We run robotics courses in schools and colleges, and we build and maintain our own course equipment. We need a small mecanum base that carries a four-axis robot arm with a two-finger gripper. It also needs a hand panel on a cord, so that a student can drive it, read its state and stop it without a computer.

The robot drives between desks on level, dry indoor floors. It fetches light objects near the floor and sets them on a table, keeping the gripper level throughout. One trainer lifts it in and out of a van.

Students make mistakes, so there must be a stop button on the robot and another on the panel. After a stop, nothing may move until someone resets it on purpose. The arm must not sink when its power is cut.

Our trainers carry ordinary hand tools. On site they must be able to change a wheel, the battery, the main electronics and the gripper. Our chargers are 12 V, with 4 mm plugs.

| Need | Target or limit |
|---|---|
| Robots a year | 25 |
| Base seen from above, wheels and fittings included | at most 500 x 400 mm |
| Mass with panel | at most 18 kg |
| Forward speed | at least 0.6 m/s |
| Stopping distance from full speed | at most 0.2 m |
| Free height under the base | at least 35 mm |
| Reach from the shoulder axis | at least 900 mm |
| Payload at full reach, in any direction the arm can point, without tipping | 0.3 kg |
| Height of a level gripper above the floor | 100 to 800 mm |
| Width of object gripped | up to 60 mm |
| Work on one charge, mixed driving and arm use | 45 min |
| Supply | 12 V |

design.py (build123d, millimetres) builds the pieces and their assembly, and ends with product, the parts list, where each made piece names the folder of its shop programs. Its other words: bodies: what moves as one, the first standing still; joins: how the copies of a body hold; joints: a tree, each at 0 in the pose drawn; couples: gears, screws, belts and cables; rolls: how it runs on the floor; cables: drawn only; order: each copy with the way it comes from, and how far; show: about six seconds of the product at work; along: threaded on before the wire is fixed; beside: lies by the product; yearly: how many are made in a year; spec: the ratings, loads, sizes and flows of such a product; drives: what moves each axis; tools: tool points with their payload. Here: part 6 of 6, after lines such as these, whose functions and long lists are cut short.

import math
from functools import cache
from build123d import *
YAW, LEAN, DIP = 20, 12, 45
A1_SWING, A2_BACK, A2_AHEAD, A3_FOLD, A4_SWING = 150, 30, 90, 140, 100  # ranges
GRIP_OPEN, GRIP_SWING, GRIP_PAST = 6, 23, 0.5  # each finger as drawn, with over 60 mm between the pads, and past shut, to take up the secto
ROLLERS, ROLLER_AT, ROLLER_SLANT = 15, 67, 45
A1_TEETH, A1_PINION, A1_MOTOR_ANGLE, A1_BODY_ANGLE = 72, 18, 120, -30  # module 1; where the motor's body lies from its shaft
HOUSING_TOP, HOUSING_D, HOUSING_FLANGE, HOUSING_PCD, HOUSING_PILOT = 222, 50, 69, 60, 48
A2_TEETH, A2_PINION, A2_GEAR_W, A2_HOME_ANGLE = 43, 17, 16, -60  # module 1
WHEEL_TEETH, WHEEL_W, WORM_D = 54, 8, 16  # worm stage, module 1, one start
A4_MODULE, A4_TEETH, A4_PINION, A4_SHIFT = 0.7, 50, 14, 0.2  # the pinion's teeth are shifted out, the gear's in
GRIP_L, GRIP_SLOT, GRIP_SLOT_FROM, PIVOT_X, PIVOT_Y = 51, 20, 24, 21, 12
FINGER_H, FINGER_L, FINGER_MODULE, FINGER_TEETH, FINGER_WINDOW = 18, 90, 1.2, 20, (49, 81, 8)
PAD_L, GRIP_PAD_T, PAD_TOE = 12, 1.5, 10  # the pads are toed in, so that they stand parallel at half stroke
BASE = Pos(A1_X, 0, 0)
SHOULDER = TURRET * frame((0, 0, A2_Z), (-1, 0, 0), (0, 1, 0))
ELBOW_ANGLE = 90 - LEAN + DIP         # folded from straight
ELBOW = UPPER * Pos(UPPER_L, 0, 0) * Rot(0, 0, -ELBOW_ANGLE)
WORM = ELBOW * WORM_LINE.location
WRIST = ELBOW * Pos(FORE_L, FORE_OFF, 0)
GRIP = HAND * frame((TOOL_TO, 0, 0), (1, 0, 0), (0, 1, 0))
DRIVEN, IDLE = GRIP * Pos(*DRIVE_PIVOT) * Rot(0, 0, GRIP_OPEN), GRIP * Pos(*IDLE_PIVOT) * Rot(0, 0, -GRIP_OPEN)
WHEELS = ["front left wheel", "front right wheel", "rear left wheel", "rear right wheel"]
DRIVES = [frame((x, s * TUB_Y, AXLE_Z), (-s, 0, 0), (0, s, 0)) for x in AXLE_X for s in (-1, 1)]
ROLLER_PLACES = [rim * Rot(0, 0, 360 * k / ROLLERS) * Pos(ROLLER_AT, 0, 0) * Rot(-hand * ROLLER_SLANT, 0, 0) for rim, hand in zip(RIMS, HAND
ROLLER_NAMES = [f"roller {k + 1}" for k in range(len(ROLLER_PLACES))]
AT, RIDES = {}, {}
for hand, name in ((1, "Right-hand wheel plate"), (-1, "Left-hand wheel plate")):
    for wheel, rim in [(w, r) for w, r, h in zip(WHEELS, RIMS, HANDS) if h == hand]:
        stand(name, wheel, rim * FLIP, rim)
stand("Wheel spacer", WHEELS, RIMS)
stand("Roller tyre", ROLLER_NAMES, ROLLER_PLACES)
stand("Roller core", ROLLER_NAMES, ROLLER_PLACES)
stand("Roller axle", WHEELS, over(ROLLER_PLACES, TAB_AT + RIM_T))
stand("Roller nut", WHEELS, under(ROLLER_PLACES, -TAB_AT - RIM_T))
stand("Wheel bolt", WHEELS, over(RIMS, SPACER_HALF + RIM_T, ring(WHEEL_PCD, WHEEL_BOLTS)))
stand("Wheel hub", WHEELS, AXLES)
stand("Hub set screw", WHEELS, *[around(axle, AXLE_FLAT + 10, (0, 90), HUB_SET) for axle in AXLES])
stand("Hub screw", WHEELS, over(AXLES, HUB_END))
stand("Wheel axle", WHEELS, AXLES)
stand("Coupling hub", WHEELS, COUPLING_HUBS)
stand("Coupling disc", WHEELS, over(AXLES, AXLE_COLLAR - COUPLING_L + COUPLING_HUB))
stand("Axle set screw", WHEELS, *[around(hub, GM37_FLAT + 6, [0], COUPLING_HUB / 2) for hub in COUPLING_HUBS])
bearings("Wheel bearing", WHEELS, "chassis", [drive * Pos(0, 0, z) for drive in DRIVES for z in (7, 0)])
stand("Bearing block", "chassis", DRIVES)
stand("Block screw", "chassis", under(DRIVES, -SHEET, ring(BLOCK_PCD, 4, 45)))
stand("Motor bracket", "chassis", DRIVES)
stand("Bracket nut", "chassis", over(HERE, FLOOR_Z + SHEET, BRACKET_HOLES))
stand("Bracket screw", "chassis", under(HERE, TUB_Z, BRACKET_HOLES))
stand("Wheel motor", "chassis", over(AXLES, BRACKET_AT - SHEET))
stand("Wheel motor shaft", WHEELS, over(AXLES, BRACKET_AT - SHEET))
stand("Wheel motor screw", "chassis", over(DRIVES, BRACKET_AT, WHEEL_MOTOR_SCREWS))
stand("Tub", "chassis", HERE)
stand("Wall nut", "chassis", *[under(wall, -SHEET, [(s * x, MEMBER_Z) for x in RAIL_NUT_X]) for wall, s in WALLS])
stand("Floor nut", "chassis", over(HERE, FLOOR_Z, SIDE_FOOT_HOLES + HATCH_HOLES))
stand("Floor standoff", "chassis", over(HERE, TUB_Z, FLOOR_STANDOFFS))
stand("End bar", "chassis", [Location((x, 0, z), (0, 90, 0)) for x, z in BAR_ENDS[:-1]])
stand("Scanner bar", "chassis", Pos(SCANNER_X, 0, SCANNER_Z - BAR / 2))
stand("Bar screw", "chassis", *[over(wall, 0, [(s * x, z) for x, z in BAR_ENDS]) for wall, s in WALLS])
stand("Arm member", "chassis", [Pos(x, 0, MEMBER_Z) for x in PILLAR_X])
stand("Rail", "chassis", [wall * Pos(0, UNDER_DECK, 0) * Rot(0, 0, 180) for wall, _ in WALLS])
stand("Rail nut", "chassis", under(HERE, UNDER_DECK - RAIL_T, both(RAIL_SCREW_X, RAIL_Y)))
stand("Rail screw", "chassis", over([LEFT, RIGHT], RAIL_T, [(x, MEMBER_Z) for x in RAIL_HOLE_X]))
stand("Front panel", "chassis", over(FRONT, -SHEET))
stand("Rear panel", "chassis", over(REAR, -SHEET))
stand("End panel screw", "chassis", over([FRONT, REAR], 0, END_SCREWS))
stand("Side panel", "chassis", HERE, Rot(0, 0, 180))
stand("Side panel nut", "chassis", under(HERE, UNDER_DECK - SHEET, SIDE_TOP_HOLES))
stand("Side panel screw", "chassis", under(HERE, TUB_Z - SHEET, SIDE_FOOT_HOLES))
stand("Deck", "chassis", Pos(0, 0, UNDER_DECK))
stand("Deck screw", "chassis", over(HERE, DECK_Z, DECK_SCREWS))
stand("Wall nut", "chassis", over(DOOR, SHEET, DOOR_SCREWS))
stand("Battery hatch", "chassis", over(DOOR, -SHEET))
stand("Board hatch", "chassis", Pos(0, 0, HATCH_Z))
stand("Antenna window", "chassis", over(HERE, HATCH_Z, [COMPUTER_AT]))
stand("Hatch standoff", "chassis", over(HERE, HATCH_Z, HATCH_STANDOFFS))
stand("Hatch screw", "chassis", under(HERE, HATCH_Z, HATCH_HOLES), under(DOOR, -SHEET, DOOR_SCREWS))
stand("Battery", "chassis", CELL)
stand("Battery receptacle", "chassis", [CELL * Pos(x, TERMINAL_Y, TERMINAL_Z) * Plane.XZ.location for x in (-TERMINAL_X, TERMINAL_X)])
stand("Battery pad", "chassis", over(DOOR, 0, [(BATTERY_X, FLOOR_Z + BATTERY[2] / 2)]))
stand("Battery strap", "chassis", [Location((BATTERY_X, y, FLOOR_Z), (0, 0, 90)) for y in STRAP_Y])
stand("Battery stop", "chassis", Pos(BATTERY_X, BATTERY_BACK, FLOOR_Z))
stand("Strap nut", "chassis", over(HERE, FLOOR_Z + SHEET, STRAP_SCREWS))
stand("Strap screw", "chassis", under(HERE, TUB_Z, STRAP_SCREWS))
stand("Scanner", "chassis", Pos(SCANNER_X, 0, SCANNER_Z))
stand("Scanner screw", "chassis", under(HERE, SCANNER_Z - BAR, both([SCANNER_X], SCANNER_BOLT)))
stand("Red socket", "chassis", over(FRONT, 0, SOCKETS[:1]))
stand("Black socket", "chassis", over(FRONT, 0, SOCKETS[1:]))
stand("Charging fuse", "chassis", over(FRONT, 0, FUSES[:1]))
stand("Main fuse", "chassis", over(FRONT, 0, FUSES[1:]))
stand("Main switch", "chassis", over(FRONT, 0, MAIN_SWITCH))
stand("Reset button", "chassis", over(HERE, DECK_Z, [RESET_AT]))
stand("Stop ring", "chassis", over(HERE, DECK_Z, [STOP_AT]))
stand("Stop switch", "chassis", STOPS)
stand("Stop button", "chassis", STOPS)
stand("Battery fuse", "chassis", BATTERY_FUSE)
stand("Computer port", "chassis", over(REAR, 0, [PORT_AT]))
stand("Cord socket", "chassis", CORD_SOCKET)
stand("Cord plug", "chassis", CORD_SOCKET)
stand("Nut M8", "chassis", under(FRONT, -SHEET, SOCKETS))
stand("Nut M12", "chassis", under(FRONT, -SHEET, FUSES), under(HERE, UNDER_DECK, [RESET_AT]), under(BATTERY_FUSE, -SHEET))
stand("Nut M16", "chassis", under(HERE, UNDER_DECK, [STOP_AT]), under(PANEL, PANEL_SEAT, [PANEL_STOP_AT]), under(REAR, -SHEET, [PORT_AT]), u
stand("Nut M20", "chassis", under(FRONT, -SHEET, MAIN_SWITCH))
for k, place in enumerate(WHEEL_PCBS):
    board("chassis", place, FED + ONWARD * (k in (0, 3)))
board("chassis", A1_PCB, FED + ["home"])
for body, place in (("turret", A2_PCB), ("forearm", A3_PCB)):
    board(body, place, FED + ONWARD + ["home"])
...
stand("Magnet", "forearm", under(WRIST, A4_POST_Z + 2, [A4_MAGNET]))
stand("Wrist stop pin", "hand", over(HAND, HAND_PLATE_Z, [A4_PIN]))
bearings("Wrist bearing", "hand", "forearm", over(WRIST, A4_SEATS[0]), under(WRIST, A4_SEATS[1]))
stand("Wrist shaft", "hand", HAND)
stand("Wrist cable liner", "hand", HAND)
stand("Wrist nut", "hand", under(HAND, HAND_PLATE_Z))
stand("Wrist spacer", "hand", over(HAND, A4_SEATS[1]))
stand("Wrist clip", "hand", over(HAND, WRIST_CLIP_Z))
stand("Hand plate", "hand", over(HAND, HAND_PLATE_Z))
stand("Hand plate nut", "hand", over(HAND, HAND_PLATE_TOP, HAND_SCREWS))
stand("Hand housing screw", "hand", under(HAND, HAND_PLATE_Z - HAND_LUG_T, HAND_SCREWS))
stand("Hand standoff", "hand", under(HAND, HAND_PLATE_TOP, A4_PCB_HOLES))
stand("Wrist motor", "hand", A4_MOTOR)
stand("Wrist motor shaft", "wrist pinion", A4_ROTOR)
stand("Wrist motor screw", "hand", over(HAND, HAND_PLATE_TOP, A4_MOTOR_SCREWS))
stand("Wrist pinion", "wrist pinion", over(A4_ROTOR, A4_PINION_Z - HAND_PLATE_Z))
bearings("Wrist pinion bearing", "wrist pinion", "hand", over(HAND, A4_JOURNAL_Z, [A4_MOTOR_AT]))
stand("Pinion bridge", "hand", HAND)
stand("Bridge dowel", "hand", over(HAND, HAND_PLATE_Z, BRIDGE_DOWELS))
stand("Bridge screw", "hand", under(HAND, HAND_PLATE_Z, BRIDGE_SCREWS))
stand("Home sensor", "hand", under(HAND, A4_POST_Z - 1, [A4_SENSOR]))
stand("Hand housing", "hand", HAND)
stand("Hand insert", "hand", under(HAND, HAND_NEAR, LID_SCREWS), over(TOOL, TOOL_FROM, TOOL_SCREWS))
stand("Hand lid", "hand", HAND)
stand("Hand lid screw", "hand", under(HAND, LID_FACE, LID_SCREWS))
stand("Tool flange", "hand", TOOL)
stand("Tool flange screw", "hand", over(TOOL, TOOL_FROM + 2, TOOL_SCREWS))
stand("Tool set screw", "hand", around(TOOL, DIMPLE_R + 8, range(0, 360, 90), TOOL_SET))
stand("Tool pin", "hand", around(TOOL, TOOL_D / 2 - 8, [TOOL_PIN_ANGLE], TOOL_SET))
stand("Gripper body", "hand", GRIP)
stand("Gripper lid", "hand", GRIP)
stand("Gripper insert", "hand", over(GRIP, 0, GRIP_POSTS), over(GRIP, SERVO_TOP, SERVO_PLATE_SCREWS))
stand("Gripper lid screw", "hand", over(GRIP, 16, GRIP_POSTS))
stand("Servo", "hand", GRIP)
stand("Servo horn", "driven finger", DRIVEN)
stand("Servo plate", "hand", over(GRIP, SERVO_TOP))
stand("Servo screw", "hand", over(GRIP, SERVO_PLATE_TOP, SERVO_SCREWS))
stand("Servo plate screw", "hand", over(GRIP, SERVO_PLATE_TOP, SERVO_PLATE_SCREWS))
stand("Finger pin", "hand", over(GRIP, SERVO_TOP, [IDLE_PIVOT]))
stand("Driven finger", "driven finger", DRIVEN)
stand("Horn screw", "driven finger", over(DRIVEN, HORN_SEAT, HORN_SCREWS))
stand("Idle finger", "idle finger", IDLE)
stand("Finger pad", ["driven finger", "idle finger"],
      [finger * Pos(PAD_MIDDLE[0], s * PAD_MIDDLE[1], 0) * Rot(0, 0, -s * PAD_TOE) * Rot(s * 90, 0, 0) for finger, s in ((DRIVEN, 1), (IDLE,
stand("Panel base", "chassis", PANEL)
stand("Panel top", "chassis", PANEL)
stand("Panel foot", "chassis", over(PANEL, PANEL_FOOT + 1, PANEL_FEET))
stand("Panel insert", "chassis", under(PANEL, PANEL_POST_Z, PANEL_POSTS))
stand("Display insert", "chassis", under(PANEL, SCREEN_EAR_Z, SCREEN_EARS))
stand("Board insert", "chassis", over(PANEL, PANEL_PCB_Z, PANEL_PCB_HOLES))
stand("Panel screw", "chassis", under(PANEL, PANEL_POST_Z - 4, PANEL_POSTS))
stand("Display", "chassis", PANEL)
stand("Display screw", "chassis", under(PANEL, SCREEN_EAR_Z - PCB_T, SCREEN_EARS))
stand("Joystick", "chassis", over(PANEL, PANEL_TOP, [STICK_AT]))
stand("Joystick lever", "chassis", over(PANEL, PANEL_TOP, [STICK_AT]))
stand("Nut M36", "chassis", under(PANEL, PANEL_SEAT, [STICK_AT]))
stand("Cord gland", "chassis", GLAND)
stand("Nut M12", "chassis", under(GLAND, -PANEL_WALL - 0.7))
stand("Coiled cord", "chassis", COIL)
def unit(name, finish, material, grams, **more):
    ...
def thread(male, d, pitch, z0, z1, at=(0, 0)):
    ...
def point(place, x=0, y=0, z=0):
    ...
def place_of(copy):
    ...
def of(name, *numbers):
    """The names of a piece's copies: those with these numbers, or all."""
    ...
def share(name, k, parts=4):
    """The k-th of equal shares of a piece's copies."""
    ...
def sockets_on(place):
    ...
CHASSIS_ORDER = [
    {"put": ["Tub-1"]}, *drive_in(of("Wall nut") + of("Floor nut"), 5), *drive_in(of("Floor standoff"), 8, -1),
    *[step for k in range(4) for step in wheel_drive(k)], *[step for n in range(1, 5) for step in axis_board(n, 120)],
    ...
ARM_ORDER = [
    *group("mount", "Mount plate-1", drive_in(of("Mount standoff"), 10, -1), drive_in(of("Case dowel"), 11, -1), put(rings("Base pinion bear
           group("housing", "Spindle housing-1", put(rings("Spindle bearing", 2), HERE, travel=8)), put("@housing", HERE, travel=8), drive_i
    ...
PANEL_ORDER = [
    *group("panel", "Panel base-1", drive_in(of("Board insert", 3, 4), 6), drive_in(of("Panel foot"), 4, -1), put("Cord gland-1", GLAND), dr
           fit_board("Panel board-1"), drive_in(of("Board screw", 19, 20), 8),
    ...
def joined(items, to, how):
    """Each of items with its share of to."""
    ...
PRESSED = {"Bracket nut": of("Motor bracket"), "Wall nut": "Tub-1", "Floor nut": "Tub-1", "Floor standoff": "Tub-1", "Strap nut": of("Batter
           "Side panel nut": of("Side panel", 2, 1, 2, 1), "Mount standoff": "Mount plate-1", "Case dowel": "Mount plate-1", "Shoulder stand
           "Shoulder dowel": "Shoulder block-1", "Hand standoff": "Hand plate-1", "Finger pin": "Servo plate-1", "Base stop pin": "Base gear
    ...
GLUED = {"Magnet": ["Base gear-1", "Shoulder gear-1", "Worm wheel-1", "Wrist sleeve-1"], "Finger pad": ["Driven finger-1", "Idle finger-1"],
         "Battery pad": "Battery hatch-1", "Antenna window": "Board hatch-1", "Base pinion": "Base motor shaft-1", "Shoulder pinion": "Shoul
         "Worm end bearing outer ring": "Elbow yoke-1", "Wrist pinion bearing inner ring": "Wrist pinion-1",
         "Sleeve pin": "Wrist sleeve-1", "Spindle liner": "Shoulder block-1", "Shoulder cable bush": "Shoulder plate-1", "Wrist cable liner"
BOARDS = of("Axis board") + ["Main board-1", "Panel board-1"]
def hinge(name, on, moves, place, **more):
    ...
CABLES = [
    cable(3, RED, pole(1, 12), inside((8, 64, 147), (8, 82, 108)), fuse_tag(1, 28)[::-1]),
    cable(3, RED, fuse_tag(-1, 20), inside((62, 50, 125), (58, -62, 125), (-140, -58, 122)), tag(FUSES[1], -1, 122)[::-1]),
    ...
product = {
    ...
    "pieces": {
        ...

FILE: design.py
        "Power socket": unit("XT60 connector, 30 A", "#e3ae3c plastic", "PA6", 7),
        "Rail socket": unit("Nano-Fit connector 1x2, 8 A", "black plastic", "PA6", 0.5),
        "Computer socket": unit("JST PH connector 6-way, 2 A", "white plastic", "PA6", 0.7),
        "Panel socket": unit("JST PH connector 7-way, 2 A", "white plastic", "PA6", 0.8),
        "Servo socket": unit("JST EH connector 3-way, 3 A", "white plastic", "PA6", 0.4),
        "Side cord socket": unit("JST PH connector 6-way, side entry, 2 A", "white plastic", "PA6", 0.7),
        "Side data socket": unit("JST PH connector 5-way, side entry, 2 A", "white plastic", "PA6", 0.6),
        "Side stop socket": unit("JST PH connector 4-way, side entry, 2 A", "white plastic", "PA6", 0.5),
        "Side stick socket": unit("JST GH connector 5-way, side entry, 1 A", "white plastic", "PA6", 0.3),
        "Nut M8": unit("panel nut M8x0.75", "steel", "brass", 1, threads=thread(False, 8, 0.75, 2.5, 0)),
        "Nut M12": unit("panel nut M12x1.5", "steel", "brass", 2, threads=thread(False, 12, 1.5, 4, 0)),
        "Nut M16": unit("panel nut M16x1", "steel", "brass", 2, threads=thread(False, 16, 1, 3, 0)),
        "Nut M20": unit("panel nut M20x1", "steel", "brass", 4, threads=thread(False, 20, 1, 3, 0)),
        "Nut M36": unit("panel nut M36x1.5", "steel", "brass", 6, threads=thread(False, 36, 1.5, 4, 0)),
    },
    "bodies": {body: [copy for name in AT for copy, rides in zip(of(name), RIDES[name]) if rides == body]
               for body in ["chassis", *WHEELS, *ROLLER_NAMES, "turret", "base pinion", "upper arm", "shoulder pinion", "forearm", "worm", "hand", "wrist pinion", "driven finger", "idle finger"]},
    # A pinion is driven by its shaft's flat; retaining compound only keeps it from sliding. That of the worm's end bearing sets with the worm on its thrust bearing.
    "joins": [*[join for name, to in PRESSED.items() for join in joined(of(name), to, "press")],
              *[join for name, to in GLUED.items() for join in joined(of(name), to, "glue")],
              *[join for copy in BOARDS for join in joined(sockets_on(place_of(copy)), copy, "solder")],
              *joined(of("Cable tie"), of("Cable cleat", 1, 1, 2, 2, 3, 4, 4), "tie"), ["Slot grommet-1", "Forearm tube-1", "snap"],
              *joined(of("Roller tyre"), of("Roller core"), "overmould"),
              *joined(["Elbow yoke-1", "Elbow shell-1", "Wrist sleeve-1"], "Forearm tube-1", "clamp")],
    # Ranges are the controller's; pins end all four arm axes 2 to 3 degrees further on.
    "joints": [
        *[hinge(name, "chassis", name, drive) | {"axis": [0, -1, 0]} for name, drive in zip(WHEELS, DRIVES)],
        *[hinge(name, WHEELS[k // ROLLERS], name, place) for k, (name, place) in enumerate(zip(ROLLER_NAMES, ROLLER_PLACES))],
        hinge("base", "chassis", "turret", BASE * Pos(0, 0, HOUSING_TOP), range=[YAW - A1_SWING, YAW + A1_SWING]),
        hinge("shoulder", "turret", "upper arm", SHOULDER, range=[LEAN - A2_AHEAD, LEAN + A2_BACK]),
        hinge("elbow", "upper arm", "forearm", ELBOW, range=[ELBOW_ANGLE - A3_FOLD, ELBOW_ANGLE]),
        hinge("wrist", "forearm", "hand", WRIST, range=[-A4_SWING - DIP, A4_SWING - DIP]),
        hinge("gripper", "hand", "driven finger", DRIVEN, range=[-GRIP_OPEN - GRIP_PAST, GRIP_SWING - GRIP_OPEN]),
        hinge("idle finger", "hand", "idle finger", IDLE, range=[GRIP_OPEN - GRIP_SWING, GRIP_OPEN + GRIP_PAST]),
        hinge("base pinion", "chassis", "base pinion", A1_MOTOR), hinge("shoulder pinion", "turret", "shoulder pinion", A2_MOTOR),
        hinge("worm", "forearm", "worm", WORM), hinge("wrist pinion", "hand", "wrist pinion", A4_MOTOR)],
    "couples": [
        {"follows": "base pinion", "drive": "base", "ratio": -A1_TEETH / A1_PINION, "between": ["Base pinion-1", "Base gear-1"]},
        {"follows": "shoulder pinion", "drive": "shoulder", "ratio": -A2_TEETH / A2_PINION, "between": ["Shoulder pinion-1", "Shoulder gear-1"]},
        {"follows": "worm", "drive": "elbow", "ratio": -WHEEL_TEETH, "between": ["Worm-1", "Worm wheel-1"]},
        {"follows": "wrist pinion", "drive": "wrist", "ratio": A4_TEETH / A4_PINION, "between": ["Wrist pinion-1", "Wrist gear-1"]},
        {"follows": "idle finger", "drive": "gripper", "ratio": -1, "between": ["Idle finger-1", "Driven finger-1"]}],
    # The motors' watts are what they draw at their rating. Each board limits its motor's current to the peak below, and by I2t to the rating.
    # Without power brakes hold the shoulder and the wrist (10 mN m at 536:1, 5.4 N m), and the worm the elbow. Every pinion has a bearing at its far end.
    # The servo grips under current control: it is limited to the peak below, and falls back to the rating as soon as the fingers stand.
    # The main board drives the wheels only with the arm folded as drawn, and keeps it so until they stand.
    # The controller keeps the base's acceleration under 0.25 g. It homes shoulder (backward), elbow (straight), wrist (up) and base (right), in that order.
    # A stop shorts the wheel motors through resistors, which brake the base with 0.3 g at first and halt it in 0.13 m. It is meant for level floors.
    # The spur gears are greased, and the worm is packed with polyglycol gear grease.
    "drives": [
        *[{"joint": name, "by": [f"Wheel motor-{k + 1}", f"Wheel motor shaft-{k + 1}"], "rated": 0.9, "peak": 1.5, "speed": 540} for k, name in enumerate(WHEELS)],
        {"joint": "base", "by": ["Base motor-1", "Base motor shaft-1"], "rated": 4, "peak": 8, "speed": 45},
        {"joint": "shoulder", "by": ["Shoulder motor-1", "Shoulder motor shaft-1"], "rated": 20, "peak": 27, "speed": 30, "brake": True},
        {"joint": "elbow", "by": ["Elbow motor-1", "Elbow motor shaft-1"], "rated": 8, "peak": 12, "speed": 45},
        {"joint": "wrist", "by": ["Wrist motor-1", "Wrist motor shaft-1"], "rated": 1.5, "peak": 2.5, "speed": 60, "brake": True},
        {"joint": "gripper", "by": ["Servo-1", "Servo horn-1"], "rated": 2, "peak": 2.5, "speed": 20}],
    "tools": [{"on": "Gripper body-1", "at": point(GRIP, PIVOT_X + FINGER_L - PAD_L / 2), "payload_kg": 0.3}],
    "rolls": {"along": [-1, 0, 0], "wheels": [[name, *share("Roller tyre", k)] for k, name in enumerate(WHEELS)]},
    "beside": ["Panel base-1", *of("Panel foot"), "Coiled cord-1"],
    # Rails
    #   battery 12 V 7 Ah > 20 A fuse beside it > 16 A fuse > main switch > main board (2.5 mm2); charging sockets > 5 A fuse > between those two fuses
    #   logic rail 12 V: fused at 2 A each for the main board, whose 5 V, 2 A feeds computer and scanner, and for the panel, and at 1 A each for the arm and the wheels with the base
    #   stop circuit, two channels: one brings the relays their supply and the other their ground, each through a contact of the panel's stop and then one of the deck's.
    #     The main board reads both. Its latch relay holds itself by its own contact, so only the reset button brings it back.
    #   run line 12 V, 0.65 A, fused at 1 A, from that relay: it feeds the main relay's coil and the brakes of shoulder and wrist, and every board reads it;
    #     without it the bridges are switched off and the motors shorted, whatever their controllers do.
    #   motor rail 12 V, 13.8 A at the ratings and 21.4 A with every drive at its peak: through a 35 A relay, closed after precharge and checked for welding by its voltage;
    #     then fused at 7.5 A each for the front wheels, the rear wheels and the arm (0.5 mm2, 8 A plugs), and at 2 A for the base
    # Each axis board has a rail plug (motor rail, ground) and a bus plug (logic rail, run line, CAN at 500 kbit/s, ended on the panel board and in the hand's end socket)
    #   wheel motors 2 A, 3.2 at peak, with their encoders: boards 1 to 4, on the front and rear rails
    #   base motor 0.7 A, 1.4 at peak, encoder, home sensor: board 5, on its own rail
    #   shoulder motor 2.2 A, 2.9 at peak, Hall sensors, brake 0.4 A, home sensor: board 6, through the spindle; on through both joint shafts and the upper link to
    #   elbow motor 1.9 A, 2.85 at peak, encoder, home sensor: board 7; on through the forearm and the wrist shaft to
    #   wrist motor 0.35 A, 0.55 at peak, Hall sensors, brake 0.1 A, home sensor: board 8. Its gripper servo, 0.85 A at peak, has two electronic fuses there:
    #     1.2 A from the motor rail, and 0.5 A from the logic rail, which keeps the grip at a stop; it reports current, place and heat on its one data line
    #   deck stop, reset button, scanner (RS-232 transceiver), computer (the UART of its header): main board; computer port: computer
    #   panel stop, joystick, display: panel board, on the coiled cord
    # The leads of battery and main board are long enough for these to come out of the tub before they are unplugged.
    "cables": CABLES,
    # The arm's cores are threaded, plugs and all, as each joint is built; they are plugged in and tied before its covers go on. Tyres are moulded on their cores, not pushed on
    "order": CHASSIS_ORDER + ARM_ORDER + PANEL_ORDER,
    "show": [{"move": {"roll": 80}, "seconds": 1},
             {"move": {"base": 25, "elbow": 20, "wrist": -20, "gripper": GRIP_SWING - GRIP_OPEN}, "seconds": 1.5},
             {"move": {"shoulder": -40, "elbow": 35, "wrist": -50}, "seconds": 1.5}, {"move": {"gripper": -2}, "seconds": 0.5},
             {"move": {"shoulder": 15, "elbow": 70, "wrist": -80, "base": 110}, "seconds": 2},
             {"move": {"base": 0, "shoulder": 0, "elbow": 0, "wrist": 0, "gripper": 0}, "seconds": 2},
             {"move": {"roll": 0}, "seconds": 1}],
    "spec": {"grams": 15000, "volts": 12},  # an estimate: about 14 kg for the robot and 1 kg for the panel and its cord
}
